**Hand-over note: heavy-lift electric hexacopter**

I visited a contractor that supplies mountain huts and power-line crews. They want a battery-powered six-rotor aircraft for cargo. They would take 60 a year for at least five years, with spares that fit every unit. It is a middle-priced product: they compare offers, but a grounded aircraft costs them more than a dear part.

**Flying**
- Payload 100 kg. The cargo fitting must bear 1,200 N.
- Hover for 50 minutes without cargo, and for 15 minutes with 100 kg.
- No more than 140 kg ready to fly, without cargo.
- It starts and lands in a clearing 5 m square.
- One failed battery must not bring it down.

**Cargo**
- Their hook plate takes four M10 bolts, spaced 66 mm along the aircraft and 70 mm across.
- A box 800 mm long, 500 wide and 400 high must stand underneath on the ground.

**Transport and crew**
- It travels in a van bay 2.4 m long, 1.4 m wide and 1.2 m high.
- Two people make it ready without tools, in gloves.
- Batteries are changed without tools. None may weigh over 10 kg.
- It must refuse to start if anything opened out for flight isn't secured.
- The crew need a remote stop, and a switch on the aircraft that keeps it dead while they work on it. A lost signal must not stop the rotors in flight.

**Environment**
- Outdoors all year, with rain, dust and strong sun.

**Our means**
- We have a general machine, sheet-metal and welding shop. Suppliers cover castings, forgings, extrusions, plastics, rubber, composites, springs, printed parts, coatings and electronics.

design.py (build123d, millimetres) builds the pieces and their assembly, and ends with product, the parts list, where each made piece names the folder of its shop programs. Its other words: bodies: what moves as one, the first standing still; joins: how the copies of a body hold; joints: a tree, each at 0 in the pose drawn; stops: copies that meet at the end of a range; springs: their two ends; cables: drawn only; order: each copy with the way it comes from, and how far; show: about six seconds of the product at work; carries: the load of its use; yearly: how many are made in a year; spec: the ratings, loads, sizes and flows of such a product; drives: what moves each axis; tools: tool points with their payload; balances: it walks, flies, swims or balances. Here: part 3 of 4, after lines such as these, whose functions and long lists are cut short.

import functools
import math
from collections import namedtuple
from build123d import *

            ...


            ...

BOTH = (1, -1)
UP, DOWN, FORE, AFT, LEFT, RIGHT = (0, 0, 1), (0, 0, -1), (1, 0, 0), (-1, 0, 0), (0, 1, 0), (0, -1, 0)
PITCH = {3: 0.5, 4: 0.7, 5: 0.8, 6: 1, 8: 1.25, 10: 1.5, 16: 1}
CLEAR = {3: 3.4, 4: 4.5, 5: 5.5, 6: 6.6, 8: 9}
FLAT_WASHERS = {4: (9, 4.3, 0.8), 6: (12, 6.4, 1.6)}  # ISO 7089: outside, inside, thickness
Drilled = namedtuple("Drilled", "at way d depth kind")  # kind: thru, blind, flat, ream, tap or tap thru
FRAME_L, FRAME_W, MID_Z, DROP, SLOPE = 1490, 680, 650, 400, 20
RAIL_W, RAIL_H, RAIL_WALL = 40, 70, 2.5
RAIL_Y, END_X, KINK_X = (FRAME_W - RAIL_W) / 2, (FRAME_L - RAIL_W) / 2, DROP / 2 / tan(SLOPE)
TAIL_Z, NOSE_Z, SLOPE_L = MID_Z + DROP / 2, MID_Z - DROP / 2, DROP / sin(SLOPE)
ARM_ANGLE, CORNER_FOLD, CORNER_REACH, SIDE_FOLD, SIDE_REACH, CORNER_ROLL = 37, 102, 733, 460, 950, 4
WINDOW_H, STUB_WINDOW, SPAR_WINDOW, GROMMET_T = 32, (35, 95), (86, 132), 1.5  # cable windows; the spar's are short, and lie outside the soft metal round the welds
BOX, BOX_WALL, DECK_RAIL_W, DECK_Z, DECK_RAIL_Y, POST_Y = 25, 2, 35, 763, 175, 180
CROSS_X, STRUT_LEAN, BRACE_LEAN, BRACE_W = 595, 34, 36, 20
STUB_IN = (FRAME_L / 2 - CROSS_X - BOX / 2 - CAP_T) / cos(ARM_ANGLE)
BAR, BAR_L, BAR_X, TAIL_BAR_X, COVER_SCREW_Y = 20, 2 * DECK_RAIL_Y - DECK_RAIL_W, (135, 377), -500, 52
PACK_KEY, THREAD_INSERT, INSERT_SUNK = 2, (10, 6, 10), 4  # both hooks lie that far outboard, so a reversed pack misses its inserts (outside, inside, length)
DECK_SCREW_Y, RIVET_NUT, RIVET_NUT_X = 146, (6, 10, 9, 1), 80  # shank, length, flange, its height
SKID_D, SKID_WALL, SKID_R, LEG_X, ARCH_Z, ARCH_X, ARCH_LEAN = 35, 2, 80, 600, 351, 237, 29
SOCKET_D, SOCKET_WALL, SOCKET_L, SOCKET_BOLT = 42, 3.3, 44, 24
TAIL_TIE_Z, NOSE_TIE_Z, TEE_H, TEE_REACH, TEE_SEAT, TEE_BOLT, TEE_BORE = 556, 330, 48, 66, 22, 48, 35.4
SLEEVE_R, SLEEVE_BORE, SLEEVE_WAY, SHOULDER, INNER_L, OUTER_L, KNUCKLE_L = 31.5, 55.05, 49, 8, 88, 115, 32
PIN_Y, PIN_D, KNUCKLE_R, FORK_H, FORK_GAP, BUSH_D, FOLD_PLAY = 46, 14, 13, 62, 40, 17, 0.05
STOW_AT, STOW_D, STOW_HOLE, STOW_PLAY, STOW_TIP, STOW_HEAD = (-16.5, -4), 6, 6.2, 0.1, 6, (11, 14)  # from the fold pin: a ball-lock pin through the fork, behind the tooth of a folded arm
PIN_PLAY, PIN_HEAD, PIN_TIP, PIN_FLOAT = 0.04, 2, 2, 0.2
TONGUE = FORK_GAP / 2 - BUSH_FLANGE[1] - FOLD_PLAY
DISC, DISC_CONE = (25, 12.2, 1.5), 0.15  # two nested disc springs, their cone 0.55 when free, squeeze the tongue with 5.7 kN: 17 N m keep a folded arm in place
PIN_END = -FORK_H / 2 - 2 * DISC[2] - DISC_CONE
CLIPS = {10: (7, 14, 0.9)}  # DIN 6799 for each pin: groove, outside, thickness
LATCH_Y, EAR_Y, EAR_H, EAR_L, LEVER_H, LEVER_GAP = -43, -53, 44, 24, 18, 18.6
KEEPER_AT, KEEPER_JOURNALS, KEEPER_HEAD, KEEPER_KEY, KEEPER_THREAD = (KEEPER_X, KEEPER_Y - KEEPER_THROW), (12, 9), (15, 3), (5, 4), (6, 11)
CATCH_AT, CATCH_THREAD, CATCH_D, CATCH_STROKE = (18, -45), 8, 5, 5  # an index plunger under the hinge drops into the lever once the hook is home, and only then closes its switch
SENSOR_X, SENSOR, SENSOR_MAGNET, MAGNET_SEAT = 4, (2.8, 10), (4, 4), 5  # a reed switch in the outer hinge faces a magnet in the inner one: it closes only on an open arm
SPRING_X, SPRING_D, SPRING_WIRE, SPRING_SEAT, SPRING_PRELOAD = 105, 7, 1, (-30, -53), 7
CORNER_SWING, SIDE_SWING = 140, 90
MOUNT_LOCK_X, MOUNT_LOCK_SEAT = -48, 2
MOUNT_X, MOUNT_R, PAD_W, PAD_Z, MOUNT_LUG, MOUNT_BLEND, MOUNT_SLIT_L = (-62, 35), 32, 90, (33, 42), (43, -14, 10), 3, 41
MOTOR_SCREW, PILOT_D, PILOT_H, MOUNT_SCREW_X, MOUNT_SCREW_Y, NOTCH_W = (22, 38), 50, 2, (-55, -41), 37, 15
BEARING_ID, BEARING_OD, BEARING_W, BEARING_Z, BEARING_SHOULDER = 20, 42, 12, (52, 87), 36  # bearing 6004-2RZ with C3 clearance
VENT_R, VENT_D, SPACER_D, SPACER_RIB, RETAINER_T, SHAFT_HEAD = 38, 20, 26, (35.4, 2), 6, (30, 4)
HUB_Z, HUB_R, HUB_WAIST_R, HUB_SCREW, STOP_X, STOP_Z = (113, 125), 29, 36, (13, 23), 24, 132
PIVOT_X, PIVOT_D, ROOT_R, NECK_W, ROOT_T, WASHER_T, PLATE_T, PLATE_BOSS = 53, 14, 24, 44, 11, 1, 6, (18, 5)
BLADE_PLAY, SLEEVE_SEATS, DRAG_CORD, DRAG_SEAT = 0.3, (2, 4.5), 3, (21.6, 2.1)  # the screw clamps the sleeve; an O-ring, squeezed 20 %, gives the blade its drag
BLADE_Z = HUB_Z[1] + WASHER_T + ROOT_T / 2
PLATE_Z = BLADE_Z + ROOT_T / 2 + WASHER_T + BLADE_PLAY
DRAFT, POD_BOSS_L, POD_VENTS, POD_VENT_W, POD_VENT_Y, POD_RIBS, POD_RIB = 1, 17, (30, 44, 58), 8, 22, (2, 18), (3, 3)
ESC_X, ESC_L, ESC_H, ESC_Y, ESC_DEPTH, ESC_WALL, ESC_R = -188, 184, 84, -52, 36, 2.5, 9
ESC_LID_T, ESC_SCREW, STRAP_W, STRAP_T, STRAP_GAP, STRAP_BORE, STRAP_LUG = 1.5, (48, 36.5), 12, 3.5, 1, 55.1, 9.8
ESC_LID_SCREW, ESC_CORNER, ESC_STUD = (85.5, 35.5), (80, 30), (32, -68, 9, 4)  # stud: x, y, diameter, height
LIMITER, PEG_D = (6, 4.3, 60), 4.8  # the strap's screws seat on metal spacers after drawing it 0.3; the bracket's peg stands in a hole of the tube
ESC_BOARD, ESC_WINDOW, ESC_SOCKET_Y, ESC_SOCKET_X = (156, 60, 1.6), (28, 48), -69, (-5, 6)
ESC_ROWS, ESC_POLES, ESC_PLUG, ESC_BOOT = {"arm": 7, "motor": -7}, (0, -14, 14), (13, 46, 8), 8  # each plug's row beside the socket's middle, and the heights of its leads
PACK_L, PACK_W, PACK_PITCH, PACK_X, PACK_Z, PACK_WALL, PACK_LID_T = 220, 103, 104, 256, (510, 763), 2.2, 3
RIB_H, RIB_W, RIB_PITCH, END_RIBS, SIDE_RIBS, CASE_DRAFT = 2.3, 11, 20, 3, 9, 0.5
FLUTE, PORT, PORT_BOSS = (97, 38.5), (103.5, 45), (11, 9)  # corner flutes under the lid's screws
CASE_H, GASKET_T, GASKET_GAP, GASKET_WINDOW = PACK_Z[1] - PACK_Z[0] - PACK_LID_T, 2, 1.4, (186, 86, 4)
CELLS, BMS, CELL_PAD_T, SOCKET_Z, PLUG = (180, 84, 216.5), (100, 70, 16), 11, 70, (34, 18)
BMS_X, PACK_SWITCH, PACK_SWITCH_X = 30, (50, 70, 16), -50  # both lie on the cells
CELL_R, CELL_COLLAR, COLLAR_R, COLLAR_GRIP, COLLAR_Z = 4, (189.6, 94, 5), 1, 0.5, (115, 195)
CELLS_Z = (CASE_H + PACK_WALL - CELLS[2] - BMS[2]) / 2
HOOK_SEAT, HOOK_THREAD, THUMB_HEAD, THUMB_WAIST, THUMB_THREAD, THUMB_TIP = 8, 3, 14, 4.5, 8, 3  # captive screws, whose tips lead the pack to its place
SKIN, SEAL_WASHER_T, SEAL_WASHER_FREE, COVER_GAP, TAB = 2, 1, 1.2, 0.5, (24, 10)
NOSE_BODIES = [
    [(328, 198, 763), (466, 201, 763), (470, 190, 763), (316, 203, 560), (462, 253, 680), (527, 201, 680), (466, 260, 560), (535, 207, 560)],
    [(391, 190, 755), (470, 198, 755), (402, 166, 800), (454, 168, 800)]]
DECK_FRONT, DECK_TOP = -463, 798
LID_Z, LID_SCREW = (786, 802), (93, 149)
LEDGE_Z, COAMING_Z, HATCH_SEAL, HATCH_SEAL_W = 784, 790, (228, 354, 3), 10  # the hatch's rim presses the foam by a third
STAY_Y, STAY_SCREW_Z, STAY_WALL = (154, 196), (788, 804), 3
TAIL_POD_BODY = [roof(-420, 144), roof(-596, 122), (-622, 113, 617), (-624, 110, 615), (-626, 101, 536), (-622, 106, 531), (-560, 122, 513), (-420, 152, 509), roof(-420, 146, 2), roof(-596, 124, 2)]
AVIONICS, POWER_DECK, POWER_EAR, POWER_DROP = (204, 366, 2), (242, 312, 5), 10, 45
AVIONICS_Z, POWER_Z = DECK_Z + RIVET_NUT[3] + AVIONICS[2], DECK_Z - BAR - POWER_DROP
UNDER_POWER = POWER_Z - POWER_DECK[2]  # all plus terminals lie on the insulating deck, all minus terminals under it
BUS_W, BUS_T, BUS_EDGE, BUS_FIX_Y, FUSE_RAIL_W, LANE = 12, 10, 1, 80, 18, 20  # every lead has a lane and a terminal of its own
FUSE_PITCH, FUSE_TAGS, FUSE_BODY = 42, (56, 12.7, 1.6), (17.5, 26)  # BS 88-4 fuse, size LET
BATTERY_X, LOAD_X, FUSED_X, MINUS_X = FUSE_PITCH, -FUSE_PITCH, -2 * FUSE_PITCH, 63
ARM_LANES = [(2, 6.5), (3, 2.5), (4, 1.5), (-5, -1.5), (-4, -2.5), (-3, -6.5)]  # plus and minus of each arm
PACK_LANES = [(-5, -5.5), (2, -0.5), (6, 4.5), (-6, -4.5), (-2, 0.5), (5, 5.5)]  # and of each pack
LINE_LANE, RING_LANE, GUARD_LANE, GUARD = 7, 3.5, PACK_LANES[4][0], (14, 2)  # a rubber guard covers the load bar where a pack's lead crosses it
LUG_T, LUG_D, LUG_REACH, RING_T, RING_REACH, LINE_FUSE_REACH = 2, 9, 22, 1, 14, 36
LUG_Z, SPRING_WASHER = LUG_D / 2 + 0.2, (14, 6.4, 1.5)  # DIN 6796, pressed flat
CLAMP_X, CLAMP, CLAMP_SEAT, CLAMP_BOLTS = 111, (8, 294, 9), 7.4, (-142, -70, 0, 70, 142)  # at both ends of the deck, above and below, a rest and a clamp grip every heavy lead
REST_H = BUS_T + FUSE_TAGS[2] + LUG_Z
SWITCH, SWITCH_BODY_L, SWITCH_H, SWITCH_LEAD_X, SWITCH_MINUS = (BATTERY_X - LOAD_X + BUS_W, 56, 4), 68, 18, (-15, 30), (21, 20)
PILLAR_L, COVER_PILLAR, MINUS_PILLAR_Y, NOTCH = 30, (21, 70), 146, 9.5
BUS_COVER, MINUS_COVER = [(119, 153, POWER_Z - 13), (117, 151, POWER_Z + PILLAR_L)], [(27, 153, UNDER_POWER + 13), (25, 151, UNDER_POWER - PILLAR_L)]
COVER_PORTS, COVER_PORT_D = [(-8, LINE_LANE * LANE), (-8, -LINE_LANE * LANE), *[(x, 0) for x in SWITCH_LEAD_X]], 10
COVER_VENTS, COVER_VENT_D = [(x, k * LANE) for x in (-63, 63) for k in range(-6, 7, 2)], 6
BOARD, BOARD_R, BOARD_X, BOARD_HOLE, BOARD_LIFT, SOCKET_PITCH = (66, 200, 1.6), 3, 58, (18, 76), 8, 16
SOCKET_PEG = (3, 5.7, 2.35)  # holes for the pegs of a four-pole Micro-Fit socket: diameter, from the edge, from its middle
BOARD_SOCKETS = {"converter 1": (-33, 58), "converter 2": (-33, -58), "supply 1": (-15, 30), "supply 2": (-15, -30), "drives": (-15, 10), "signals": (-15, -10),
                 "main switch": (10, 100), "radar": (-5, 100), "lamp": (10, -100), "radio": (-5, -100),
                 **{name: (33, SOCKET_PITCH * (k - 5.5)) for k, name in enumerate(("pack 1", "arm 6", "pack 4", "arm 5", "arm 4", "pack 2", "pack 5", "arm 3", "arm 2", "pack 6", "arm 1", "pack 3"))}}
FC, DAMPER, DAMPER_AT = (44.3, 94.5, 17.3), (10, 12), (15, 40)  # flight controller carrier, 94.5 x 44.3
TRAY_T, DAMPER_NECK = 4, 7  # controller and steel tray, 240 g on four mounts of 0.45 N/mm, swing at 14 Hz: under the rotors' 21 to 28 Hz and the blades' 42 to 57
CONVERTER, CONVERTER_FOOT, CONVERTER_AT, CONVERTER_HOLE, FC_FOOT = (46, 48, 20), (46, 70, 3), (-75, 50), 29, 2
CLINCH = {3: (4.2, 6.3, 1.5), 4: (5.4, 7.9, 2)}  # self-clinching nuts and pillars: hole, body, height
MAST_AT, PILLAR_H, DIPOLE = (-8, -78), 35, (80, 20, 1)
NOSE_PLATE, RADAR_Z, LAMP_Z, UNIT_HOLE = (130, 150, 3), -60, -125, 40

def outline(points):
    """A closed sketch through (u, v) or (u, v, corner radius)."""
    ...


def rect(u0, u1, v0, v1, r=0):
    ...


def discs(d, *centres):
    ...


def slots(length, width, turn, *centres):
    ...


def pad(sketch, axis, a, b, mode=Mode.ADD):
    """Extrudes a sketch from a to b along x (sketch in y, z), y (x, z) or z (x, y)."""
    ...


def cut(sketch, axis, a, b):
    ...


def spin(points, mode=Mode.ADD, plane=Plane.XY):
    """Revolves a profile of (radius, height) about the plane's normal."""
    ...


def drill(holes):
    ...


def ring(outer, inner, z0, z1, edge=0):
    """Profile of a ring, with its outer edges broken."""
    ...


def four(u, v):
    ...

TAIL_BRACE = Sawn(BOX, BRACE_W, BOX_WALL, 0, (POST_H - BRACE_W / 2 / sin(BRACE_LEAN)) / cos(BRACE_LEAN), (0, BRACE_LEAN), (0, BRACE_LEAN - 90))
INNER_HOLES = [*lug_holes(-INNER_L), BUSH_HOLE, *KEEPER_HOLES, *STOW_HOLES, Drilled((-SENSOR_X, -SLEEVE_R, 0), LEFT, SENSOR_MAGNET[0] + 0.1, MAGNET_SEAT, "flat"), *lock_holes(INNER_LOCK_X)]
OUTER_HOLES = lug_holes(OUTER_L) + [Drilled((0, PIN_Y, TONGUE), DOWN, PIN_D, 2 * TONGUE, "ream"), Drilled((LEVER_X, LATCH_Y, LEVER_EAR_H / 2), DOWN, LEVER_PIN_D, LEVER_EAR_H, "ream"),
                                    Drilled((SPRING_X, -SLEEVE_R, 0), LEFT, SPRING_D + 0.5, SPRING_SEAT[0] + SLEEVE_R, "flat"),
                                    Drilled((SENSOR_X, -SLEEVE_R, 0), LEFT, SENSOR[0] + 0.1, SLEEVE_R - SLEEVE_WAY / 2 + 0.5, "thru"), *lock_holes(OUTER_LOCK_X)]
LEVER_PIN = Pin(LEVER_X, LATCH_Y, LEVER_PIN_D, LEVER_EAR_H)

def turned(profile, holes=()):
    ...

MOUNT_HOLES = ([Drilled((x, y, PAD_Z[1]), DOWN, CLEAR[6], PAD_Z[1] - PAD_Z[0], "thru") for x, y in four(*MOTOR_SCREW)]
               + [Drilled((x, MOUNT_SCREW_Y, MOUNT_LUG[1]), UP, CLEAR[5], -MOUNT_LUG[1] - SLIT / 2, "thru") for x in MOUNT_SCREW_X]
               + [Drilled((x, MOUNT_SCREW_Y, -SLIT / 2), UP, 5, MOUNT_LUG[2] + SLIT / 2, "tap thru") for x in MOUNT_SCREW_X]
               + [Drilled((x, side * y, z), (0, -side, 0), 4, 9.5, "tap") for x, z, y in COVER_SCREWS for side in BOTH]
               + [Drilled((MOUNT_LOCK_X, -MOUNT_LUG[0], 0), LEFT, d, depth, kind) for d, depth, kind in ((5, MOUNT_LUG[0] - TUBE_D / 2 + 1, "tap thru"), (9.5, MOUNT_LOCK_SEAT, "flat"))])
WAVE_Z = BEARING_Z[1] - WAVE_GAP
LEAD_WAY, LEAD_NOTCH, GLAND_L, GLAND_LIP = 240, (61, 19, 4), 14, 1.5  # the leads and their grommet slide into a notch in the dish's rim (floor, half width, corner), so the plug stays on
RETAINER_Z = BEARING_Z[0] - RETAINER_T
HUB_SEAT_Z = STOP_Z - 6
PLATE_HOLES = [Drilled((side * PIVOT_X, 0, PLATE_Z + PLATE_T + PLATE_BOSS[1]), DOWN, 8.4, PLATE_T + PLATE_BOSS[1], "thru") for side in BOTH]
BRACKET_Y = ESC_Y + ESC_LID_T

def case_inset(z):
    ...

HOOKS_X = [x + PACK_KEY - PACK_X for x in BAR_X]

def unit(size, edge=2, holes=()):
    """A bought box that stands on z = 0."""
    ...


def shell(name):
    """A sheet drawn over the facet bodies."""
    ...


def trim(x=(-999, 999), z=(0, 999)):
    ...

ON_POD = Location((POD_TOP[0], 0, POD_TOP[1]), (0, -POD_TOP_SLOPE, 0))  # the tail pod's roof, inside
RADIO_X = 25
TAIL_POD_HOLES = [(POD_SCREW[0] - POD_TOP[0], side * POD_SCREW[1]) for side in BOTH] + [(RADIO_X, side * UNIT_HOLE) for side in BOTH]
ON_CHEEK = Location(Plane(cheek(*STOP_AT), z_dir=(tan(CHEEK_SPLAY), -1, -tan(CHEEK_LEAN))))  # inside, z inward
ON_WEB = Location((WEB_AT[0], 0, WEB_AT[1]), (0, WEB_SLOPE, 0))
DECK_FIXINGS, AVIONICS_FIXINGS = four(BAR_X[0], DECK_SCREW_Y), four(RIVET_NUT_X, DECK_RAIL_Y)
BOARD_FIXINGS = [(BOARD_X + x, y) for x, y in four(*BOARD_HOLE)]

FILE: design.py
CONVERTER_FIXINGS = [(CONVERTER_AT[0], side * CONVERTER_AT[1] + k * CONVERTER_HOLE) for side in BOTH for k in BOTH]
CLINCH_HOLES = [Drilled((x, y, AVIONICS[2]), DOWN, CLINCH[m][0], AVIONICS[2], "thru") for m, places in ((3, BOARD_FIXINGS + four(*DAMPER_AT)), (4, CONVERTER_FIXINGS)) for x, y in places]
Strip = namedtuple("Strip", "w y0 y1 thread lanes")  # a bar or rail across the deck, with a thread in each of its lanes
PLUS, MINUS = zip(*PACK_LANES)
ARM_PLUS, ARM_MINUS = zip(*ARM_LANES)
BATTERY_BAR = Strip(BUS_W, -150, 150, 6, [*PLUS, *BOTH, LINE_LANE, -LINE_LANE])
LOAD_BAR = Strip(BUS_W, -110, 90, 6, [*ARM_PLUS, *BOTH])
MINUS_BAR = Strip(BUS_W, -140, 140, 6, [*MINUS, *ARM_MINUS, RING_LANE, -RING_LANE])
FUSE_RAIL = Strip(FUSE_RAIL_W, LOAD_BAR.y0, LOAD_BAR.y1, THREAD_INSERT[0], ARM_PLUS)
PACK_RAIL = Strip(FUSE_RAIL_W, -130, 110, THREAD_INSERT[0], PLUS[3:])  # turned round, it serves the front packs
strip_fixings = lambda s: [(s.y0 + s.y1) / 2 + side * BUS_FIX_Y for side in BOTH]
PILLAR_PLACES, MINUS_PILLARS = [(COVER_PILLAR[0], side * COVER_PILLAR[1]) for side in BOTH], [(MINUS_X, side * MINUS_PILLAR_Y) for side in BOTH]

BUS_FIXINGS = [(x, way * y) for x, way, s in ((BATTERY_X + FUSE_PITCH, -1, PACK_RAIL), (BATTERY_X, 1, BATTERY_BAR), (BATTERY_X - FUSE_PITCH, 1, PACK_RAIL), (LOAD_X, 1, LOAD_BAR), (FUSED_X, 1, FUSE_RAIL))
               for y in strip_fixings(s)] + PILLAR_PLACES
MINUS_FIXINGS = [(MINUS_X, y) for y in strip_fixings(MINUS_BAR)] + MINUS_PILLARS
CLAMP_FIXINGS, SWITCH_WAYS = [(end * CLAMP_X, y) for end in BOTH for y in CLAMP_BOLTS], [(SWITCH_MINUS[0], side * SWITCH_MINUS[1]) for side in BOTH]
CLAMP_SEATS = sorted({side * k * LANE for pair in PACK_LANES + ARM_LANES for k in pair for side in BOTH})
POWER_HOLES = [Drilled((x, y, POWER_DECK[2]), DOWN, CLEAR[m], POWER_DECK[2], "thru") for m, places in ((5, DECK_FIXINGS), (4, BUS_FIXINGS + MINUS_FIXINGS + CLAMP_FIXINGS + SWITCH_WAYS)) for x, y in places]
ROOF_Z, MINUS_FLOOR_Z = BUS_COVER[1][2], MINUS_COVER[1][2]
COVER_HOLES = [Drilled((x, y, ROOF_Z + SKIN), DOWN, d, SKIN, "thru") for d, places in ((CLEAR[4], PILLAR_PLACES), (COVER_PORT_D, COVER_PORTS), (COVER_VENT_D, COVER_VENTS)) for x, y in places]
MINUS_COVER_HOLES = [Drilled((0, y, MINUS_FLOOR_Z - SKIN), UP, CLEAR[4], SKIN, "thru") for _, y in MINUS_PILLARS]
Notches = namedtuple("Notches", "lanes z")  # in a cover's front (1) and rear (-1) wall, round leads at that height
PLUS_NOTCHES = Notches({1: PLUS[:3], -1: PLUS[3:] + ARM_PLUS}, POWER_Z + REST_H)
MINUS_NOTCHES = Notches({1: MINUS[:3] + ARM_MINUS, -1: (*MINUS[3:], RING_LANE, -RING_LANE)}, UNDER_POWER - BUS_T - LUG_Z)
NOSE_FIXINGS = [(side * UNIT_HOLE, z) for side in BOTH for z in (RADAR_Z, LAMP_Z)]


def plate(size, r):
    pad(rect(-size[0] / 2, size[0] / 2, -size[1] / 2, size[1] / 2, r), "z", 0, size[2])


def make_avionics_deck():
    with BuildPart() as deck:
        plate(AVIONICS, 4)
        for d, places in ((CLEAR[5], [MAST_AT]), (CLEAR[4], four(*LID_SCREW) + AVIONICS_FIXINGS)):
            cut(discs(d, *places), "z", 0, AVIONICS[2])
        drill(CLINCH_HOLES)
    return deck.part


def make_power_deck():
    x, y, reach = POWER_DECK[0] / 2, POWER_DECK[1] / 2, BAR_X[0] + POWER_EAR - 2
    corner = [(x, DECK_SCREW_Y - POWER_EAR + 2, 4), (reach, DECK_SCREW_Y - POWER_EAR + 2, 4), (reach, y, 4)]
    with BuildPart() as deck:
        pad(outline([(a * u, b * v, r) for a, b in ((1, 1), (-1, 1), (-1, -1), (1, -1)) for u, v, r in corner[::a * b]]), "z", 0, POWER_DECK[2])
        drill(POWER_HOLES)
    return deck.part


def notch(notches, rim):
    for end, lanes in notches.lanes.items():
        cut(slots(2 * abs(notches.z - rim) + NOTCH, NOTCH, 90, *[(k * LANE, rim) for k in lanes]), "x", 0, end * POWER_DECK[0])


def make_bus_cover():
    """No opening lets a finger in."""
    with BuildPart() as cover:
        shell("bus_cover")
        trim(z=(POWER_Z + COVER_GAP, 999))
        notch(PLUS_NOTCHES, BUS_COVER[0][2])
        drill(COVER_HOLES)
    return cover.part


def make_minus_cover():
    with BuildPart() as cover:
        shell("minus_cover")
        trim(z=(0, UNDER_POWER - COVER_GAP))
        notch(MINUS_NOTCHES, MINUS_COVER[0][2])
        drill(MINUS_COVER_HOLES)
    return cover.part


def strip_holes(s):
    return [Drilled((0, y, BUS_T), DOWN, d, BUS_T, "tap thru") for d, places in ((s.thread, [k * LANE for k in sorted(s.lanes)]), (4, strip_fixings(s))) for y in places]


def strip(s, edge=0):
    with BuildPart() as bar:
        pad(rect(-s.w / 2, s.w / 2, 0, BUS_T, edge), "y", s.y0, s.y1)
        drill(strip_holes(s))
    return bar.part


def make_busbar(): return strip(BATTERY_BAR, BUS_EDGE)
def make_load_bar(): return strip(LOAD_BAR, BUS_EDGE)
def make_minus_bar(): return strip(MINUS_BAR, BUS_EDGE)
def make_fuse_rail(): return strip(FUSE_RAIL)
def make_pack_rail(): return strip(PACK_RAIL)


def make_bar_guard():
    length, t = GUARD
    with BuildPart() as guard:
        pad(rect(-BUS_W / 2 - t, BUS_W / 2 + t, t, BUS_T + t, 1), "y", -length / 2, length / 2)
        cut(rect(-BUS_W / 2, BUS_W / 2, 0, BUS_T, BUS_EDGE), "y", -length, length)
    return guard.part


def comb_holes(height):
    return [Drilled((0, y, 0), DOWN, CLEAR[4], height, "thru") for y in CLAMP_BOLTS]


def comb(height):
    """Half of a lead clamp, under the middle of its leads."""
    with BuildPart() as half:
        pad(rect(-CLAMP[1] / 2, CLAMP[1] / 2, -height, 0), "x", -CLAMP[0] / 2, CLAMP[0] / 2)
        cut(discs(CLAMP_SEAT, *[(y, 0) for y in CLAMP_SEATS]), "x", -CLAMP[0], CLAMP[0])
        drill(comb_holes(height))
    return half.part


def make_lead_rest(): return comb(REST_H)
def make_lead_clamp(): return comb(CLAMP[2])


def make_fuse():
    d, length = FUSE_BODY
    with BuildPart() as fuse:
        plate(FUSE_TAGS, 3)
        pad(discs(d, (0, d / 2 + 0.2)), "x", -length / 2, length / 2)
        cut(discs(CLEAR[6], *[(side * FUSE_PITCH / 2, 0) for side in BOTH]), "z", 0, FUSE_TAGS[2])
    return fuse.part


def make_terminal_washer(): return turned(ring(*SPRING_WASHER[:2], 0, SPRING_WASHER[2]))


def terminal(palm, barrel, reach):
    with BuildPart() as lug:
        pad(slots(18, 12, 0, (3, 0)), "z", 0, palm)
        pad(discs(barrel, (0, barrel / 2 + 0.2)), "x", 8, reach)
        cut(discs(6.4), "z", 0, palm)
    return lug.part


def make_lug(): return terminal(LUG_T, LUG_D, LUG_REACH)
def make_ring_lug(): return terminal(RING_T, LUG_D / 2, RING_REACH)
def make_line_fuse(): return terminal(RING_T, LUG_D, LINE_FUSE_REACH)


def make_main_switch():
    with BuildPart() as switch:
        plate(SWITCH, 3)
        plate((SWITCH_BODY_L, SWITCH[1], SWITCH_H), 3)
        cut(discs(CLEAR[6], *four((BATTERY_X - LOAD_X) / 2, LANE)), "z", 0, SWITCH[2])
    return switch.part


def make_rivet_nut(): return turned([(2, -RIVET_NUT[1]), (RIVET_NUT[0] / 2, -RIVET_NUT[1]), (RIVET_NUT[0] / 2, 0), (RIVET_NUT[2] / 2, 0), (RIVET_NUT[2] / 2, RIVET_NUT[3]), (2, RIVET_NUT[3])])  # without its bulge
def make_limiter(): return turned(ring(*LIMITER[:2], 0, LIMITER[2]))
def make_stop_seal(): return turned(ring(22, 16.3, (SEAL_WASHER_T - SEAL_WASHER_FREE) / 2, (SEAL_WASHER_T + SEAL_WASHER_FREE) / 2))
def make_dipole(): return unit(DIPOLE)
def make_stop_button(): return turned([(0, 14), (8, 14), (8, 0), (11, 0), (11, -6), (7, -6), (7, -12), (15, -12), (15, -18), (10, -21), (0, -21)])


def make_carrier_board():
    with BuildPart() as board:
        plate(BOARD, BOARD_R)
        cut(discs(3.2, *four(*BOARD_HOLE)), "z", 0, BOARD[2])
        cut(discs(SOCKET_PEG[0], *[(x + SOCKET_PEG[1], y + side * SOCKET_PEG[2]) for name, (x, y) in BOARD_SOCKETS.items() if "converter" in name for side in BOTH]), "z", 0, BOARD[2])
    return board.part


def tapped(m, depth, places):
    return [Drilled((x, y, 0), UP, m, depth, "flat") for x, y in places]


FC_HOLES = [Drilled((x, y, FC[2]), DOWN, d, depth, "flat") for x, y in four(*DAMPER_AT) for d, depth in ((CLEAR[3], FC[2]), (6.5, FC[2] - FC_FOOT))]
TRAY_HOLES = [Drilled((x, y, TRAY_T), DOWN, CLEAR[3], TRAY_T, "thru") for x, y in four(*DAMPER_AT)]
LENS = Drilled((-20, 0, 21), FORE, 32, 2, "flat")  # looks down through the open chin
UNIT_HOLES, STUD_L = tapped(4, 9, [(0, k * UNIT_HOLE) for k in BOTH]), 9


def make_converter():
    with BuildPart() as converter:
        plate(CONVERTER, 3)
        plate(CONVERTER_FOOT, 3)
        cut(discs(CLEAR[4], (0, CONVERTER_HOLE), (0, -CONVERTER_HOLE)), "z", 0, CONVERTER_FOOT[2])
    return converter.part


def make_flight_controller(): return unit(FC, 4, FC_HOLES)
def make_radio(): return unit((60, 110, 26), 4, UNIT_HOLES)
def make_radar(): return unit((72, 108, 22), 8, UNIT_HOLES)
def make_lamp(): return unit((40, 100, 42), 6, [*UNIT_HOLES, LENS])
def make_antenna(): return turned([(0, -STUD_L), (2.5, -STUD_L), (2.5, 0), (30, 0), (30, 12), (22, 20), (0, 20)])


def make_damper():
    r, neck, h = DAMPER[0] / 2, DAMPER_NECK / 2, DAMPER[1]
    return turned([(0, h + 5), (1.5, h + 5), (1.5, h), (neck, h), (neck, h - 1.5), (r, h / 2 + 3, 2), (r, h / 2 - 3, 2), (neck, 1.5), (neck, 0), (1.5, 0), (1.5, 5), (0, 5)])


def make_controller_tray():
    with BuildPart() as tray:
        plate((*FC[:2], TRAY_T), 4)
        drill(TRAY_HOLES)
    return tray.part


def make_nose_plate():
    with BuildPart() as nose:
        pad(rect(-NOSE_PLATE[0] / 2, NOSE_PLATE[0] / 2, -NOSE_PLATE[1], 0, 4), "z", 0, NOSE_PLATE[2])
        cut(discs(CLEAR[4], *NOSE_FIXINGS), "z", 0, NOSE_PLATE[2])
    return nose.part


# ---------------------------------------------------------------- standard parts
def socket_key(m, top):
    with BuildSketch() as key:
        RegularPolygon({2: 2, 3: 2.5, 4: 3, 5: 4, 6: 5, 8: 6}[m] / 2, 6, major_radius=False)
    cut(key.sketch, "z", top - 0.45 * m, top)


def fastener(name):
    kind, size = name.split()
    m, length = ([float(v) for v in size.lstrip("M").split("x")] + [0])[:2]
    r = m / 2
    shank = [(0, -length), (r - 0.12 * m, -length), (r, 0.12 * m - length)]
    with BuildPart() as part:
        if kind == "ISO4762":
            head = {3: 5.5, 4: 7, 5: 8.5, 6: 10, 8: 13}[m] / 2
            spin(shank + [(r, 0), (head, 0), (head, 0.9 * m), (head - 0.08 * m, m), (0, m)])
            socket_key(m, m)
        elif kind == "ISO7380":
            spin(shank + [(r, 0), (0.95 * m, 0), (0.95 * m, 0.1 * m), (0.8 * m, 0.3 * m), (0.5 * m, 0.55 * m), (0, 0.55 * m)])
            socket_key(m - 1, 0.55 * m)
        elif kind == "ISO10642":
            spin(shank + [(r, -0.62 * m), (1.12 * m, 0), (0, 0)])
            socket_key(4 if m == 8 else 3, 0)
        elif kind == "ISO4026":
            spin(shank + [(r, 0), (0, 0)])
            socket_key(3, 0)
        elif kind == "ISO7089":
            outside, inside, t = FLAT_WASHERS[m]
            spin(ring(outside, inside, 0, t))
        elif kind == "MAGNET":
            spin(ring(m, 0, 0, length))
        elif kind == "TAPPING":
            spin([(0, -length), (0.4, -length), (r, 0.8 * m - length), (r, 0), (4, 0), (4, 2), (2.6, 3.5), (0, 3.5)])
        elif kind == "DIN6799":
            _, outside, t = next(clip for clip in CLIPS.values() if clip[0] == m)
            spin(ring(outside, m, 0, t))
            cut(rect(0, outside, -0.42 * m, 0.42 * m), "z", 0, t)
        elif kind == "ORING":
            Torus((m + length) / 2, length / 2)
        elif kind == "CLINCH":
            hole, body, height = CLINCH[m]
            spin([(r, -0.9), (hole / 2, -0.9), (hole / 2, 0), (body / 2, 0), (body / 2, height), (r, height)])
        elif kind == "STANDOFF":
            spin(ring(CLINCH[m][0], m, 0, length))
        elif kind == "WASHER":
            spin(ring(2.4 * m, m + 0.3, (SEAL_WASHER_T - SEAL_WASHER_FREE) / 2, (SEAL_WASHER_T + SEAL_WASHER_FREE) / 2))
        elif kind == "SPACER":
            spin(ring(2 * m, m + 0.3, 0, length))
        else:  # lock nuts and hexagon pillars
            flats = {3: 5.5, 4: 7, 5: 8, 6: 10, 16: 19}[m]
            with BuildSketch():
                RegularPolygon(flats / 2, 6, major_radius=False)
                Circle(r, mode=Mode.SUBTRACT)
            extrude(amount=length or m + 1)
            if kind == "STUD_PILLAR":
                spin(ring(m, 0, -STUD_L, length - 12))
    return part.part


# ---------------------------------------------------------------- places
def facing(at, z, x=None):
    return Location(Plane(at, x_dir=x, z_dir=z))


def along(at, x):
    """A sawn piece along x, with its width across the aircraft."""
    return facing(at, Vector(x).cross(Vector(LEFT)), x)


def driven(holes, lift=0):
    """Screws that go down these holes."""
    return [facing(Vector(h.at) - Vector(h.way) * lift, -Vector(h.way)) for h in holes]


def pin_seat(arm):
    """The lever's pin hangs by its head; x points at the tube."""
    return arm.fold * Location((LEVER_PIN.x, arm.hand * LEVER_PIN.y, LEVER_PIN.grip / 2), (0, 0, 90 * arm.hand))


def clip_seat(arm):
    return pin_seat(arm) * Pos(0, 0, -LEVER_PIN.grip - PIN_FLOAT - CLIPS[LEVER_PIN.d][2] - 0.05)


Arm = namedtuple("Arm", "name root fold hinge pod rotor hand turn reach swing")
# hand: the way an arm folds. turn: neighbouring rotors turn opposite ways. The corner rotors lean with their turn, left against right,
# so that their side thrusts (41 N m of yaw each) cancel in hover and add to the yaw control.
ARMS = []
for name, end, side, hand in (("nose left", 1, 1, 1), ("side left", 0, 1, -1), ("tail left", -1, 1, -1), ("tail right", -1, -1, 1), ("side right", 0, -1, 1), ("nose right", 1, -1, -1)):
    heading, reach = side * (90 - end * (90 - ARM_ANGLE)), CORNER_REACH if end else SIDE_REACH
    root = Location((end * FRAME_L / 2, side * FRAME_W / 2 * abs(end), MID_Z - end * DROP / 2), (0, 0, heading))
    fold = root * Pos(CORNER_FOLD if end else SIDE_FOLD, 0, 0)
    turn = 1 if len(ARMS) % 2 else -1
    pod = fold * Pos(reach, 0, 0) * Rot(turn * CORNER_ROLL * abs(end), 0, 0)
    ARMS.append(Arm(name, root, fold, fold * Rot(90 - 90 * hand, 0, 0), pod, pod * Rot(0, 0, 90), hand, turn, reach, CORNER_SWING if end else SIDE_SWING))
CORNERS, SIDES = [a for a in ARMS if a.reach == CORNER_REACH], [a for a in ARMS if a.reach == SIDE_REACH]
ENDS = ((-1, TAIL_Z), (1, NOSE_Z))
ACROSS, OVER, ESC = Rot(0, 0, 90), Rot(180, 0, 0), Pos(ESC_X, 0, 0)
BLADES = [Rot(0, 0, turn) * Pos(PIVOT_X, 0, 0) for turn in (0, 180)]
PACKS = [Location((end * PACK_X, k * PACK_PITCH, PACK_Z[0]), (0, 0, 90 - 90 * end)) for end in BOTH for k in (-1, 0, 1)]
PACK_TOP = PACK_Z[1] - PACK_Z[0]
HOOKS = [Location((x, 0, PACK_TOP), (0, 0, turn)) for x, turn in zip(HOOKS_X, (0, 180))]
PACK_MOUTH = facing((case_inset(SOCKET_Z) - PACK_L / 2, 0, SOCKET_Z), (-cos(CASE_DRAFT), 0, -sin(CASE_DRAFT)), LEFT)
BARS = [-BAR_X[1], -BAR_X[0], *BAR_X]
LEGS = [(end * LEG_X, side * RAIL_Y, z - RAIL_H / 2) for end, z in ENDS for side in BOTH]
TEES = [Location((end * LEG_X, side * RAIL_Y, z), (0, 0, 90 + 90 * side)) for end, z in ((-1, TAIL_TIE_Z), (1, NOSE_TIE_Z)) for side in BOTH]
TEE_BOLTS = [facing((SOCKET_D / 2 + 1.5, 0, 0), FORE), Pos(0, TEE_BOLT, SOCKET_D / 2 + 1.5)]
ON_NOSE = Location(Plane.YZ.offset(BAR_X[1] + BAR / 2)) * Pos(0, DECK_Z, 0)
UNDER_AVIONICS, BUS_Z, BOARD_Z = AVIONICS_Z - AVIONICS[2], POWER_Z + BUS_T, AVIONICS_Z + BOARD_LIFT
terminal_at = lambda x, lane, end, lift=0: Location((x, lane * LANE, BUS_Z + lift), (0, 0, 90 - 90 * end))  # its barrel points to that end of the aircraft
minus_at = lambda lane, end: Location((MINUS_X, lane * LANE, UNDER_POWER - BUS_T), (0, 0, 90 - 90 * end)) * OVER
PACK_ENDS, TAG_T = [1 if p.position.X > 0 else -1 for p in PACKS], FUSE_TAGS[2]
PACK_POSTS = [terminal_at(BATTERY_X + end * FUSE_PITCH, lane, end) for lane, end in zip(PLUS, PACK_ENDS)]
ARM_POSTS = [terminal_at(FUSED_X, lane, -1) for lane in ARM_PLUS]
PLUS_LUGS = [post * Pos(0, 0, TAG_T) for post in PACK_POSTS + ARM_POSTS]
MINUS_LUGS = [*map(minus_at, MINUS, PACK_ENDS), *[minus_at(lane, 1) for lane in ARM_MINUS]]
LINE_FUSES, RINGS = [terminal_at(BATTERY_X, side * LINE_LANE, -1) for side in BOTH], [minus_at(side * RING_LANE, -1) for side in BOTH]
TERMINAL_SEATS = ([at * Pos(-FUSE_PITCH, 0, 0) for at in PLUS_LUGS] + [at * Pos(0, 0, RING_T) for at in LINE_FUSES]
                  + [at * Pos(0, 0, t) for lugs, t in ((MINUS_LUGS, LUG_T), (RINGS, RING_T)) for at in lugs])
LONG_SEATS = [terminal_at(x, side, 1, SWITCH[2]) for x in (BATTERY_X, LOAD_X) for side in BOTH] + [at * Pos(0, 0, LUG_T) for at in PLUS_LUGS]
ON_SPRING = Pos(0, 0, SPRING_WASHER[2])
RESTS = [Pos(end * CLAMP_X, 0, z) * up for z, up in ((POWER_Z + REST_H, Location()), (UNDER_POWER - REST_H, OVER)) for end in BOTH]
TRAY_Z = AVIONICS_Z + DAMPER[1]
GROMMETS = [Location((0, side * sum(SPAR_WINDOW) / 2, MID_Z), (0, 0, -90 * end)) for end in BOTH for side in BOTH]
ESC_MOUTH = ESC * facing((ESC_L / 2, ESC_SOCKET_Y, 0), FORE, LEFT)
CATCH = lambda arm: arm.fold * Pos(CATCH_AT[0], arm.hand * CATCH_AT[1], -EAR_H / 2)
KNUCKLE = lambda arm: arm.fold * Pos(0, arm.hand * PIN_Y, 0)
STOW = lambda arm: KNUCKLE(arm) * Pos(STOW_AT[0], arm.hand * STOW_AT[1], FORK_H / 2)
KEEPER, KEEPER_FOOT = Location((*KEEPER_AT, EAR_H / 2), (0, 0, 90)), Pos(*KEEPER_AT, -EAR_H / 2) * OVER
ROOT_MOUTH, ON_NOTCH = facing((-SHOULDER, 0, 0), FORE, LEFT), Rot(0, 0, LEAD_WAY)


def on_facet(low, high, z, inward):
    """Inside a cover's end wall, which runs through two corners of its facet body."""
    (x0, _, z0), (x1, _, z1) = low, high
    lean = (x1 - x0) / (z1 - z0)
    return facing((x0 + (z - z0) * lean, 0, z), (inward, 0, -inward * lean), LEFT)


DIPOLES = [on_facet(TAIL_POD_BODY[4], TAIL_POD_BODY[3], 597, 1), on_facet(NOSE_BODIES[0][7], NOSE_BODIES[0][5], 620, -1)]
COVER_SEATS = [Pos(x, side * COVER_SCREW_Y, DECK_Z + SKIN) for x in BARS for side in BOTH] + [Pos(TAIL_BAR_X, side * PACK_PITCH, DECK_TOP + SKIN) for side in BOTH]
HATCH_SEATS, POD_SEATS = [Pos(x, y, LID_Z[1] + SKIN) for x, y in four(*LID_SCREW)], [ON_POD * Pos(x, y, SKIN) for x, y in TAIL_POD_HOLES]
BUS_COVER_SEATS = [Pos(x, y, ROOF_Z + SKIN) for x, y in PILLAR_PLACES] + [Pos(x, y, MINUS_FLOOR_Z - SKIN) * OVER for x, y in MINUS_PILLARS]
ON_WASHER = Pos(0, 0, SEAL_WASHER_T)
STANDARD = {"Clamp screw": "ISO4762 M5x20", "Mount screw": "ISO4762 M5x25", "Hinge lock screw": "ISO4026 M5x8", "Lock magnet": "MAGNET {}x{}".format(*SENSOR_MAGNET), "Lever clip": f"DIN6799 {CLIPS[LEVER_PIN.d][0]}", "Motor screw": "ISO4762 M6x20", "Retainer screw": "ISO10642 M8x20",
            "Hub screw": "ISO4762 M6x25", "Pivot screw": "ISO4762 M8x35", "Drag ring": f"ORING {PIVOT_D}x{DRAG_CORD}", "Pod screw": "ISO4762 M4x25", "Strap screw": "ISO4762 M4x70", "Leg bolt": "ISO4762 M6x50", "Leg nut": "ISO7040 M6",
            "Tee bolt": "ISO4762 M5x55", "Lock nut": "ISO7040 M5", "Lid screw": "ISO10642 M4x12", "Mount lock screw": "ISO4762 M5x16", "Cover screw": "ISO7380 M5x10", "Hatch screw": "ISO7380 M4x10",
            "Deck screw": "ISO4762 M5x60", "Unit screw": "ISO4762 M4x10", "Board screw": "ISO4762 M3x6", "Board pillar": "STANDOFF M3x10", "Terminal screw": "ISO4762 M6x12",
            "Keeper washer": "ISO7089 M6", "Keeper nut": "ISO7040 M6", "Lead bolt": "ISO4762 M4x65", "Lead nut": "ISO10511 M4", "Tray screw": "ISO4762 M3x10",
            "Long terminal screw": "ISO4762 M6x14", "Converter screw": "ISO4762 M4x8", "Converter nut": "CLINCH M4", "Damper nut": "CLINCH M3", "Strap washer": "ISO7089 M4", "Controller screw": "ISO7380 M3x6", "Stay screw": "TAPPING 4.2x32", "Tab screw": "ISO4762 M4x20", "Tab nut": "ISO10511 M4"}

if __name__ == "__main__":
    made = {name[5:]: make() for name, make in list(globals().items()) if name.startswith("make_") and make.__module__ == __name__}
    std = {name: fastener(size) for name, size in STANDARD.items()}
    deck_spacer, stud_pillar, lid_pillar = map(fastener, (f"SPACER M5x{POWER_DROP}", f"STUD_PILLAR M5x{PILLAR_H}", f"PILLAR M4x{PILLAR_H}"))
    cover_pillar, stop_nut = map(fastener, (f"PILLAR M4x{PILLAR_L}", "NUT M16x4"))
    cover_washer, small_washer, bus_screw = map(fastener, ("WASHER M5", "WASHER M4", "ISO4762 M4x12"))
    brace_foot = -CROSS_X + BOX / 2 + TAIL_BRACE.x1 * sin(BRACE_LEAN)
    assembly = Compound(children=[
        *[Location((0, side * RAIL_Y, MID_Z), (0, SLOPE, 0)) * made["slope_rail"] for side in BOTH],  # Slope rail
        *[Location((end * END_X, RAIL_Y, z), (0, 90 + 90 * end, 0)) * made["left_rail_end"] for end, z in ENDS],  # Left rail end
        *[Location((end * END_X, -RAIL_Y, z), (0, 90 + 90 * end, 0)) * made["right_rail_end"] for end, z in ENDS],  # Right rail end
        *[Location((end * END_X, 0, z), (0, 0, -90 * end)) * made["end_rail"] for end, z in ENDS],  # End rail
        *[a.root * Rot(90 + 90 * a.hand, 0, 0) * made["stub"] for a in CORNERS],  # Stub
        *[facing((a.root * Pos(-STUB_IN, 0, 0)).position, (-a.root.position.X, 0, 0), LEFT) * made["stub_cap"] for a in CORNERS],  # Stub cap
        Pos(0, 0, MID_Z) * ACROSS * made["spar"],  # Spar-1
        *[Pos(end * CROSS_X, 0, z) * ACROSS * made["cross_bar"] for end, z in ENDS],  # Cross bar
        *[Pos(0, side * DECK_RAIL_Y, DECK_Z - BOX / 2) * made["deck_rail"] for side in BOTH],  # Deck rail
        *[along((-CROSS_X, side * POST_Y, DECK_Z), UP) * made["tail_post"] for side in BOTH],  # Tail post
        *[along((brace_foot, side * POST_Y, DECK_Z), (-sin(BRACE_LEAN), 0, cos(BRACE_LEAN))) * made["tail_brace"] for side in BOTH],  # Tail brace
        *[along((CROSS_X, side * POST_Y, NOSE_Z + BOX / 2), (-sin(STRUT_LEAN), 0, cos(STRUT_LEAN))) * made["nose_strut"] for side in BOTH],  # Nose strut
        *[along((0, side * POST_Y, MID_Z), UP) * made["spar_post"] for side in BOTH],  # Spar post
        *[Location((x, 0, DECK_Z), (0, 0, math.copysign(90, x))) * made["pack_bar"] for x in BARS],  # Pack bar
        Pos(TAIL_BAR_X, 0, DECK_Z) * ACROSS * made["tail_bar"],  # Tail bar-1
        *[p * hook * Pos(0, 0, -INSERT_SUNK) * made["thread_insert"] for p in PACKS for hook in HOOKS],  # Thread insert
        *[post * made["thread_insert"] for post in PACK_POSTS + ARM_POSTS],  # Thread insert
        *[Pos(x, y, DECK_Z) * made["rivet_nut"] for x, y in AVIONICS_FIXINGS],  # Rivet nut
        *[at * made["grommet"] for at in GROMMETS],  # Grommet
        Pos(0, 0, MID_Z) * made["cargo_mount"],  # Cargo mount-1
        ON_NOSE * made["nose_plate"],  # Nose plate-1
        *[along(leg, DOWN) * made["leg_socket"] for leg in LEGS],  # Leg socket
        *[Pos(0, side * RAIL_Y, 0) * made["skid"] for side in BOTH],  # Skid
        *[tee * made["tee"] for tee in TEES],  # Tee
        *[Pos(x, 0, z) * ACROSS * made["skid_tie"] for x, z in ((-LEG_X, TAIL_TIE_Z), (LEG_X, NOSE_TIE_Z))],  # Skid tie
        *[facing((x + math.copysign(SOCKET_D / 2, x), y, z - SOCKET_BOLT), (x, 0, 0)) * std["Leg bolt"] for x, y, z in LEGS],  # Leg bolt
        *[facing((x - math.copysign(SOCKET_D / 2, x), y, z - SOCKET_BOLT), (-x, 0, 0)) * std["Leg nut"] for x, y, z in LEGS],  # Leg nut
        *[tee * bolt * std["Tee bolt"] for tee in TEES for bolt in TEE_BOLTS],  # Tee bolt
        *[tee * bolt * Pos(0, 0, -SOCKET_D - 3) * OVER * std["Lock nut"] for tee in TEES for bolt in TEE_BOLTS],  # Lock nut
        *[a.hinge * made["inner_hinge"] for a in ARMS],  # Inner hinge
        *[a.hinge * made["outer_hinge"] for a in CORNERS],  # Outer hinge
        *[a.hinge * made["side_hinge"] for a in SIDES],  # Side hinge
        *[a.fold * ROOT_MOUTH * made["root_socket"] for a in ARMS],  # Root socket
        *[a.fold * ROOT_MOUTH * made["root_plug"] for a in ARMS],  # Root plug
        *[STOW(a) * made["stow_pin"] for a in ARMS],  # Stow pin
        *[a.hinge * at * std["Clamp screw"] for a in ARMS for at in driven(INNER_HOLES[:2] + OUTER_HOLES[:2])],  # Clamp screw
        *[a.pod * at * std["Mount screw"] for a in ARMS for at in driven(MOUNT_HOLES[4:6])],  # Mount screw
        *[KNUCKLE(a) * at * made["fold_bush"] for a in ARMS for at in (Pos(0, 0, TONGUE), Pos(0, 0, -TONGUE - FOLD_PLAY) * OVER)],  # Fold bush
        *[KNUCKLE(a) * made["fold_pin"] for a in ARMS],  # Fold pin

        *[KNUCKLE(a) * Pos(0, 0, PIN_END + k * DISC[2]) * made["disc_spring"] for a in ARMS for k in (1, 0)],  # Disc spring
        *[CATCH(a) * made["catch_body"] for a in ARMS],  # Catch body
        *[CATCH(a) * made["catch_pin"] for a in ARMS],  # Catch pin
        *[a.hinge * facing((SENSOR_X, -SLEEVE_R, 0), LEFT) * made["lock_sensor"] for a in ARMS],  # Lock sensor
        *[a.hinge * facing((-SENSOR_X, MAGNET_SEAT - SLEEVE_R, 0), RIGHT) * std["Lock magnet"] for a in ARMS],  # Lock magnet
        *[a.hinge * KEEPER * made["keeper_pin"] for a in ARMS],  # Keeper pin
        *[a.hinge * KEEPER_FOOT * std["Keeper washer"] for a in ARMS],  # Keeper washer
        *[a.hinge * KEEPER_FOOT * Pos(0, 0, FLAT_WASHERS[6][2]) * std["Keeper nut"] for a in ARMS],  # Keeper nut
        *[pin_seat(a) * made["lever_pin"] for a in ARMS],  # Lever pin
        *[clip_seat(a) * std["Lever clip"] for a in ARMS],  # Lever clip
        *[a.hinge * made["latch_lever"] for a in ARMS],  # Latch lever
        *[a.hinge * facing((SPRING_X, SPRING_SEAT[0], 0), RIGHT) * made["latch_spring"] for a in ARMS],  # Latch spring
        *[a.fold * Location((SHOULDER, 0, 0), (90 - 90 * a.turn, 0, 0)) * made["corner_tube"] for a in CORNERS],  # Corner tube
        *[a.fold * Pos(SHOULDER, 0, 0) * made["side_tube"] for a in SIDES],  # Side tube
        *[a.pod * made["motor_mount"] for a in ARMS],  # Motor mount
        *[a.hinge * at * std["Hinge lock screw"] for a in ARMS for at in driven(INNER_HOLES[-4:] + OUTER_HOLES[-4:], -1)],  # Hinge lock screw
        *[a.pod * at * std["Mount lock screw"] for a in ARMS for at in driven(MOUNT_HOLES[-1:], -MOUNT_LOCK_SEAT)],  # Mount lock screw
        *[a.pod * made["carrier"] for a in ARMS],  # Carrier
        *[a.pod * facing((x, y, PAD_Z[0]), DOWN) * std["Motor screw"] for a in ARMS for x, y in four(*MOTOR_SCREW)],  # Motor screw
        *[a.pod * made["stator"] for a in ARMS],  # Stator
        *[a.pod * ON_NOTCH * made["motor_grommet"] for a in ARMS],  # Motor grommet
        *[a.pod * Pos(0, 0, z) * made["bearing_outer"] for a in ARMS for z in BEARING_Z],  # Bearing outer
        *[a.pod * Pos(0, 0, z) * made["bearing_inner"] for a in ARMS for z in BEARING_Z],  # Bearing inner
        *[a.rotor * made["spacer"] for a in ARMS],  # Spacer
        *[a.pod * Pos(0, 0, WAVE_Z) * made["wave_washer"] for a in ARMS],  # Wave washer
        *[a.rotor * made["magnet_ring"] for a in ARMS],  # Magnet ring
        *[a.rotor * made["bell"] for a in ARMS],  # Bell
        *[a.rotor * made["shaft"] for a in ARMS],  # Shaft
        *[a.rotor * made["retainer"] for a in ARMS],  # Retainer
        *[a.rotor * facing((0, 0, RETAINER_Z), DOWN) * std["Retainer screw"] for a in ARMS],  # Retainer screw
        *[KNUCKLE(a) * Pos(0, 0, PIN_END - BEARING_Z[0]) * made["retainer"] for a in ARMS],  # Retainer
        *[KNUCKLE(a) * facing((0, 0, PIN_END - RETAINER_T), DOWN) * std["Retainer screw"] for a in ARMS],  # Retainer screw
        *[a.rotor * made["hub"] for a in ARMS],  # Hub
        *[a.rotor * Pos(x, y, HUB_SEAT_Z) * std["Hub screw"] for a in ARMS for x, y in four(*HUB_SCREW)],  # Hub screw
        *[a.rotor * b * made["pivot_sleeve"] for a in ARMS for b in BLADES],  # Pivot sleeve
        *[a.rotor * b * Pos(0, 0, z) * made["blade_washer"] for a in ARMS for b in BLADES for z in (HUB_Z[1], BLADE_Z + ROOT_T / 2)],  # Blade washer
        *[a.rotor * b * Pos(0, 0, PLATE_Z + (DRAG_SEAT[1] - BLADE_PLAY) / 2) * std["Drag ring"] for a in ARMS for b in BLADES],  # Drag ring
        *[a.rotor * b * Pos(0, 0, BLADE_Z) * made["ccw_blade"] for a in ARMS if a.turn > 0 for b in BLADES],  # CCW blade
        *[a.rotor * b * Pos(0, 0, BLADE_Z) * made["cw_blade"] for a in ARMS if a.turn < 0 for b in BLADES],  # CW blade
        *[a.rotor * made["top_plate"] for a in ARMS],  # Top plate
        *[a.rotor * at * std["Pivot screw"] for a in ARMS for at in driven(PLATE_HOLES)],  # Pivot screw
        *[a.pod * made["left_pod_shell"] for a in ARMS],  # Left pod shell
        *[a.pod * made["right_pod_shell"] for a in ARMS],  # Right pod shell
        *[a.pod * at * std["Pod screw"] for a in ARMS for at in driven(MOUNT_HOLES[8:12], POD_BOSS_L)],  # Pod screw
        *[a.pod * ESC * made["esc_case"] for a in ARMS],  # Controller case
        *[a.pod * ESC_MOUTH * made["esc_socket"] for a in ARMS],  # Controller socket
        *[a.pod * ESC_MOUTH * Pos(ESC_ROWS["arm"], 0, ESC_SOCKET_X[1]) * made["arm_plug"] for a in ARMS],  # Arm plug
        *[a.pod * ESC_MOUTH * Pos(ESC_ROWS["motor"], 0, ESC_SOCKET_X[1]) * made["motor_plug"] for a in ARMS],  # Motor plug
        *[a.pod * ESC * made["esc_module"] for a in ARMS],  # Power stage
        *[a.pod * ESC * facing((0, ESC_Y, 0), LEFT, FORE) * made["esc_lid"] for a in ARMS],  # Controller lid
        *[a.pod * ESC * made["esc_bracket"] for a in ARMS],  # Controller bracket
        *[a.pod * ESC * made["esc_strap"] for a in ARMS],  # Controller strap
        *[a.pod * ESC * facing((x, BRACKET_Y, z), LEFT) * std["Controller screw"] for a in ARMS for x, z in four(*ESC_LID_SCREW)],  # Controller screw
        *[a.pod * ESC * facing((x, BRACKET_Y, z), LEFT) * made["limiter"] for a in ARMS for x, z in four(*ESC_SCREW)],  # Strap spacer
        *[a.pod * ESC * facing((x, STRAP_LUG, z), LEFT) * std["Strap washer"] for a in ARMS for x, z in four(*ESC_SCREW)],  # Strap washer
        *[a.pod * ESC * facing((x, STRAP_LUG + FLAT_WASHERS[4][2], z), LEFT) * std["Strap screw"] for a in ARMS for x, z in four(*ESC_SCREW)],  # Strap screw
        *[p * made["pack_case"] for p in PACKS],  # Pack case
        *[p * Pos(x, y, CASE_H - PORT_BOSS[1]) * made["pack_insert"] for p in PACKS for x, y in four(*PORT)],  # Pack insert
        *[p * Pos(0, 0, CASE_H - GASKET_T) * made["lid_gasket"] for p in PACKS],  # Lid gasket
        *[p * Pos(0, 0, PACK_TOP - PACK_LID_T) * made["pack_lid"] for p in PACKS],  # Pack lid
        *[p * Pos(x, y, PACK_TOP) * std["Lid screw"] for p in PACKS for x, y in four(*PORT)],  # Lid screw
        *[p * hook * made["pack_hook"] for p in PACKS for hook in HOOKS],  # Pack hook
        *[p * hook * Pos(0, 0, HOOK_SEAT) * made["thumb_screw"] for p in PACKS for hook in HOOKS],  # Hook screw
        *[p * Pos(0, 0, z) * made["cell_pad"] for p in PACKS for z in (PACK_WALL, CASE_H - CELL_PAD_T)],  # Cell pad
        *[p * Pos(0, 0, z) * made["cell_collar"] for p in PACKS for z in COLLAR_Z],  # Cell collar
        *[p * Pos(0, 0, CELLS_Z) * made["cells"] for p in PACKS],  # Cells
        *[p * Pos(PACK_SWITCH_X, 0, CELLS_Z + CELLS[2]) * made["pack_switch"] for p in PACKS],  # Pack switch
        *[p * PACK_MOUTH * made["pack_socket"] for p in PACKS],  # Pack socket
        *[p * PACK_MOUTH * made["pack_plug"] for p in PACKS],  # Pack plug
        Location() * made["nose_cap"],  # Nose cap-1
        Location() * made["tail_cover"],  # Tail cover-1
        Location() * made["tail_deck"],  # Tail deck-1
        Location() * made["saddle"],  # Saddle-1
        Location() * made["lid"],  # Hatch-1
        Pos(0, 0, LEDGE_Z) * made["hatch_seal"],  # Hatch seal-1
        *[Location((0, 0, MID_Z), (0, 0, turn)) * made["collar"] for turn in (0, 180)],  # Collar
        *[at * cover_washer for at in COVER_SEATS],  # Cover washer
        *[at * ON_WASHER * std["Cover screw"] for at in COVER_SEATS],  # Cover screw
        *[Pos(TAIL_BAR_X, side * PACK_PITCH, DECK_Z) * stud_pillar for side in BOTH],  # Tail pillar
        *[at * small_washer for at in HATCH_SEATS + POD_SEATS + [Pos(x, y, AVIONICS_Z + PILLAR_H) for x, y in four(*LID_SCREW)]],  # Small washer
        *[at * ON_WASHER * std["Hatch screw"] for at in HATCH_SEATS],  # Hatch screw
        Location() * made["wing"],  # Wing-1
        Location() * made["left_stay"],  # Left stay-1
        Location() * made["right_stay"],  # Right stay-1
        ON_WEB * made["web"],  # Web-1
        Location() * made["tail_pod"],  # Tail pod-1
        Pos(-LEG_X, 0, TAIL_TIE_Z) * ACROSS * made["tie_sleeve"],  # Tie sleeve-1
        *[facing((-CROSS_X, side * (POST_Y + BOX / 2 + 5), z), (0, side, 0)) * std["Stay screw"] for side in BOTH for z in STAY_SCREW_Z],  # Stay screw
        *[at * ON_WASHER * Pos(0, 0, TAB[1]) * std["Tab screw"] for at in POD_SEATS[:2]],  # Tab screw
        *[ON_POD * Pos(x, y, 0) * OVER * std["Tab nut"] for x, y in TAIL_POD_HOLES[:2]],  # Tab nut
        ON_POD * Pos(RADIO_X, 0, 0) * OVER * made["radio"],  # Radio-1
        *[at * ON_WASHER * std["Unit screw"] for at in POD_SEATS[2:]],  # Radio screw
        ON_NOSE * Pos(0, RADAR_Z, NOSE_PLATE[2]) * ACROSS * made["radar"],  # Radar-1
        ON_NOSE * Pos(0, LAMP_Z, NOSE_PLATE[2]) * ACROSS * made["lamp"],  # Lamp-1
        *[ON_NOSE * Pos(x, y, 0) * OVER * std["Unit screw"] for x, y in NOSE_FIXINGS],  # Nose screw
        Pos(0, 0, UNDER_AVIONICS) * made["avionics_deck"],  # Avionics deck-1
        *[Pos(x, y, POWER_Z) * deck_spacer for x, y in DECK_FIXINGS],  # Deck spacer
        Pos(*MAST_AT, AVIONICS_Z) * stud_pillar,  # Mast-1
        Pos(*MAST_AT, UNDER_AVIONICS) * OVER * std["Lock nut"],  # Lock nut-9
        *[at * made["antenna"] for at in (Pos(*MAST_AT, AVIONICS_Z + PILLAR_H), Pos(TAIL_BAR_X, 0, DECK_Z))],  # Antenna
        *[Pos(x, y, AVIONICS_Z) * lid_pillar for x, y in four(*LID_SCREW)],  # Hatch pillar
        *[Pos(x, y, UNDER_AVIONICS) * OVER * std["Unit screw"] for x, y in four(*LID_SCREW)],  # Unit screw
        *[Pos(x, y, AVIONICS_Z) * std["Unit screw"] for x, y in AVIONICS_FIXINGS],  # Unit screw
        *[Pos(x, y, UNDER_AVIONICS) * OVER * std["Converter nut"] for x, y in CONVERTER_FIXINGS],  # Converter nut
        *[Pos(x, y, AVIONICS_Z + CONVERTER_FOOT[2]) * std["Converter screw"] for x, y in CONVERTER_FIXINGS],  # Converter screw
        *[Pos(x, y, UNDER_AVIONICS) * OVER * std["Damper nut"] for x, y in four(*DAMPER_AT)],  # Damper nut
        *[Pos(CONVERTER_AT[0], side * CONVERTER_AT[1], AVIONICS_Z) * made["converter"] for side in BOTH],  # Converter
        *[Pos(x, y, TRAY_Z) * OVER * made["damper"] for x, y in four(*DAMPER_AT)],  # Damper
        Pos(0, 0, TRAY_Z) * made["controller_tray"],  # Controller tray-1
        Pos(0, 0, TRAY_Z + TRAY_T) * made["flight_controller"],  # Flight controller-1
        *[Pos(x, y, UNDER_AVIONICS) * std["Board pillar"] for x, y in BOARD_FIXINGS],  # Board pillar
        Pos(BOARD_X, 0, BOARD_Z) * made["carrier_board"],  # Carrier board-1
        *[Pos(x, y, BOARD_Z + BOARD[2]) * std["Board screw"] for x, y in BOARD_FIXINGS],  # Board screw
        *[Pos(x, y, TRAY_Z + TRAY_T + FC_FOOT) * std["Tray screw"] for x, y in four(*DAMPER_AT)],  # Tray screw
        Pos(0, 0, UNDER_POWER) * made["power_deck"],  # Power deck-1
        *[Pos(x, y, UNDER_POWER) * OVER * std["Deck screw"] for x, y in DECK_FIXINGS],  # Deck screw
        Pos(BATTERY_X, 0, POWER_Z) * made["busbar"],  # Busbar-1
        Pos(LOAD_X, 0, POWER_Z) * made["load_bar"],  # Load bar-1
        Pos(MINUS_X, 0, UNDER_POWER - BUS_T) * made["minus_bar"],  # Minus bar-1
        Pos(FUSED_X, 0, POWER_Z) * made["fuse_rail"],  # Fuse rail-1
        *[Location((BATTERY_X + end * FUSE_PITCH, 0, POWER_Z), (0, 0, 90 + 90 * end)) * made["pack_rail"] for end in BOTH],  # Pack rail
        Pos(LOAD_X, GUARD_LANE * LANE, POWER_Z) * made["bar_guard"],  # Bar guard-1
        *[Pos(x, y, UNDER_POWER) * OVER * bus_screw for x, y in BUS_FIXINGS],  # Bus screw
        *[Pos(x, y, POWER_Z) * bus_screw for x, y in MINUS_FIXINGS],  # Bus screw
        *[at * small_washer for at in BUS_COVER_SEATS],  # Small washer
        *[at * ON_WASHER * bus_screw for at in BUS_COVER_SEATS],  # Bus screw
        *[Pos(x, y, z) * cover_pillar for places, z in ((PILLAR_PLACES, POWER_Z), (MINUS_PILLARS, MINUS_FLOOR_Z)) for x, y in places],  # Cover pillar
        Location() * made["bus_cover"],  # Bus cover-1
        Pos(MINUS_X, 0, 0) * made["minus_cover"],  # Minus cover-1
        *[post * Pos(-FUSE_PITCH / 2, 0, 0) * made["fuse"] for post in PACK_POSTS],  # Pack fuse
        *[post * Pos(-FUSE_PITCH / 2, 0, 0) * made["fuse"] for post in ARM_POSTS],  # Arm fuse
        *[at * made["lug"] for at in PLUS_LUGS + MINUS_LUGS],  # Lug
        *[at * made["line_fuse"] for at in LINE_FUSES],  # Line fuse
        *[at * made["ring_lug"] for at in RINGS],  # Ring lug
        Pos((BATTERY_X + LOAD_X) / 2, 0, BUS_Z) * made["main_switch"],  # Main switch-1
        *[at * made["terminal_washer"] for at in LONG_SEATS + TERMINAL_SEATS],  # Terminal washer
        *[at * ON_SPRING * std["Long terminal screw"] for at in LONG_SEATS],  # Long terminal screw
        *[at * ON_SPRING * std["Terminal screw"] for at in TERMINAL_SEATS],  # Terminal screw
        *[at * made["lead_rest"] for at in RESTS],  # Lead rest
        *[at * OVER * made["lead_clamp"] for at in RESTS],  # Lead clamp
        *[Pos(x, y, POWER_Z + REST_H + CLAMP[2]) * std["Lead bolt"] for x, y in CLAMP_FIXINGS],  # Lead bolt
        *[Pos(x, y, UNDER_POWER - REST_H - CLAMP[2]) * OVER * std["Lead nut"] for x, y in CLAMP_FIXINGS],  # Lead nut
        ON_CHEEK * Pos(0, 0, -SKIN - SEAL_WASHER_T) * made["stop_button"],  # Stop button-1
        ON_CHEEK * Pos(0, 0, -SKIN - SEAL_WASHER_T) * made["stop_seal"],  # Stop seal-1
        ON_CHEEK * stop_nut,  # Stop nut-1
        *[at * made["dipole"] for at in DIPOLES],  # Radio antenna
    ])


# ---------------------------------------------------------------- product
def spot(place, x=0, y=0, z=0):
    return [round(v, 3) for v in (place * Pos(x, y, z)).position]


def way(place, v):
    return [round(c, 5) for c in (place * Pos(*v)).position - place.position]


def named(name, *numbers):
    return [f"{name}-{n}" for n in numbers]


def of(k, name, each=1):
    """The copies of a piece that belong to arm or pack k."""
    return named(name, *range(k * each + 1, (k + 1) * each + 1))


def put(copies, place, v, travel):
    return {"put": copies, "from": way(place, v), "travel": travel}


def thread(male, d, a, b):
    return {"male": male, "d": d, "pitch": PITCH[d], "from": list(a), "to": list(b)}
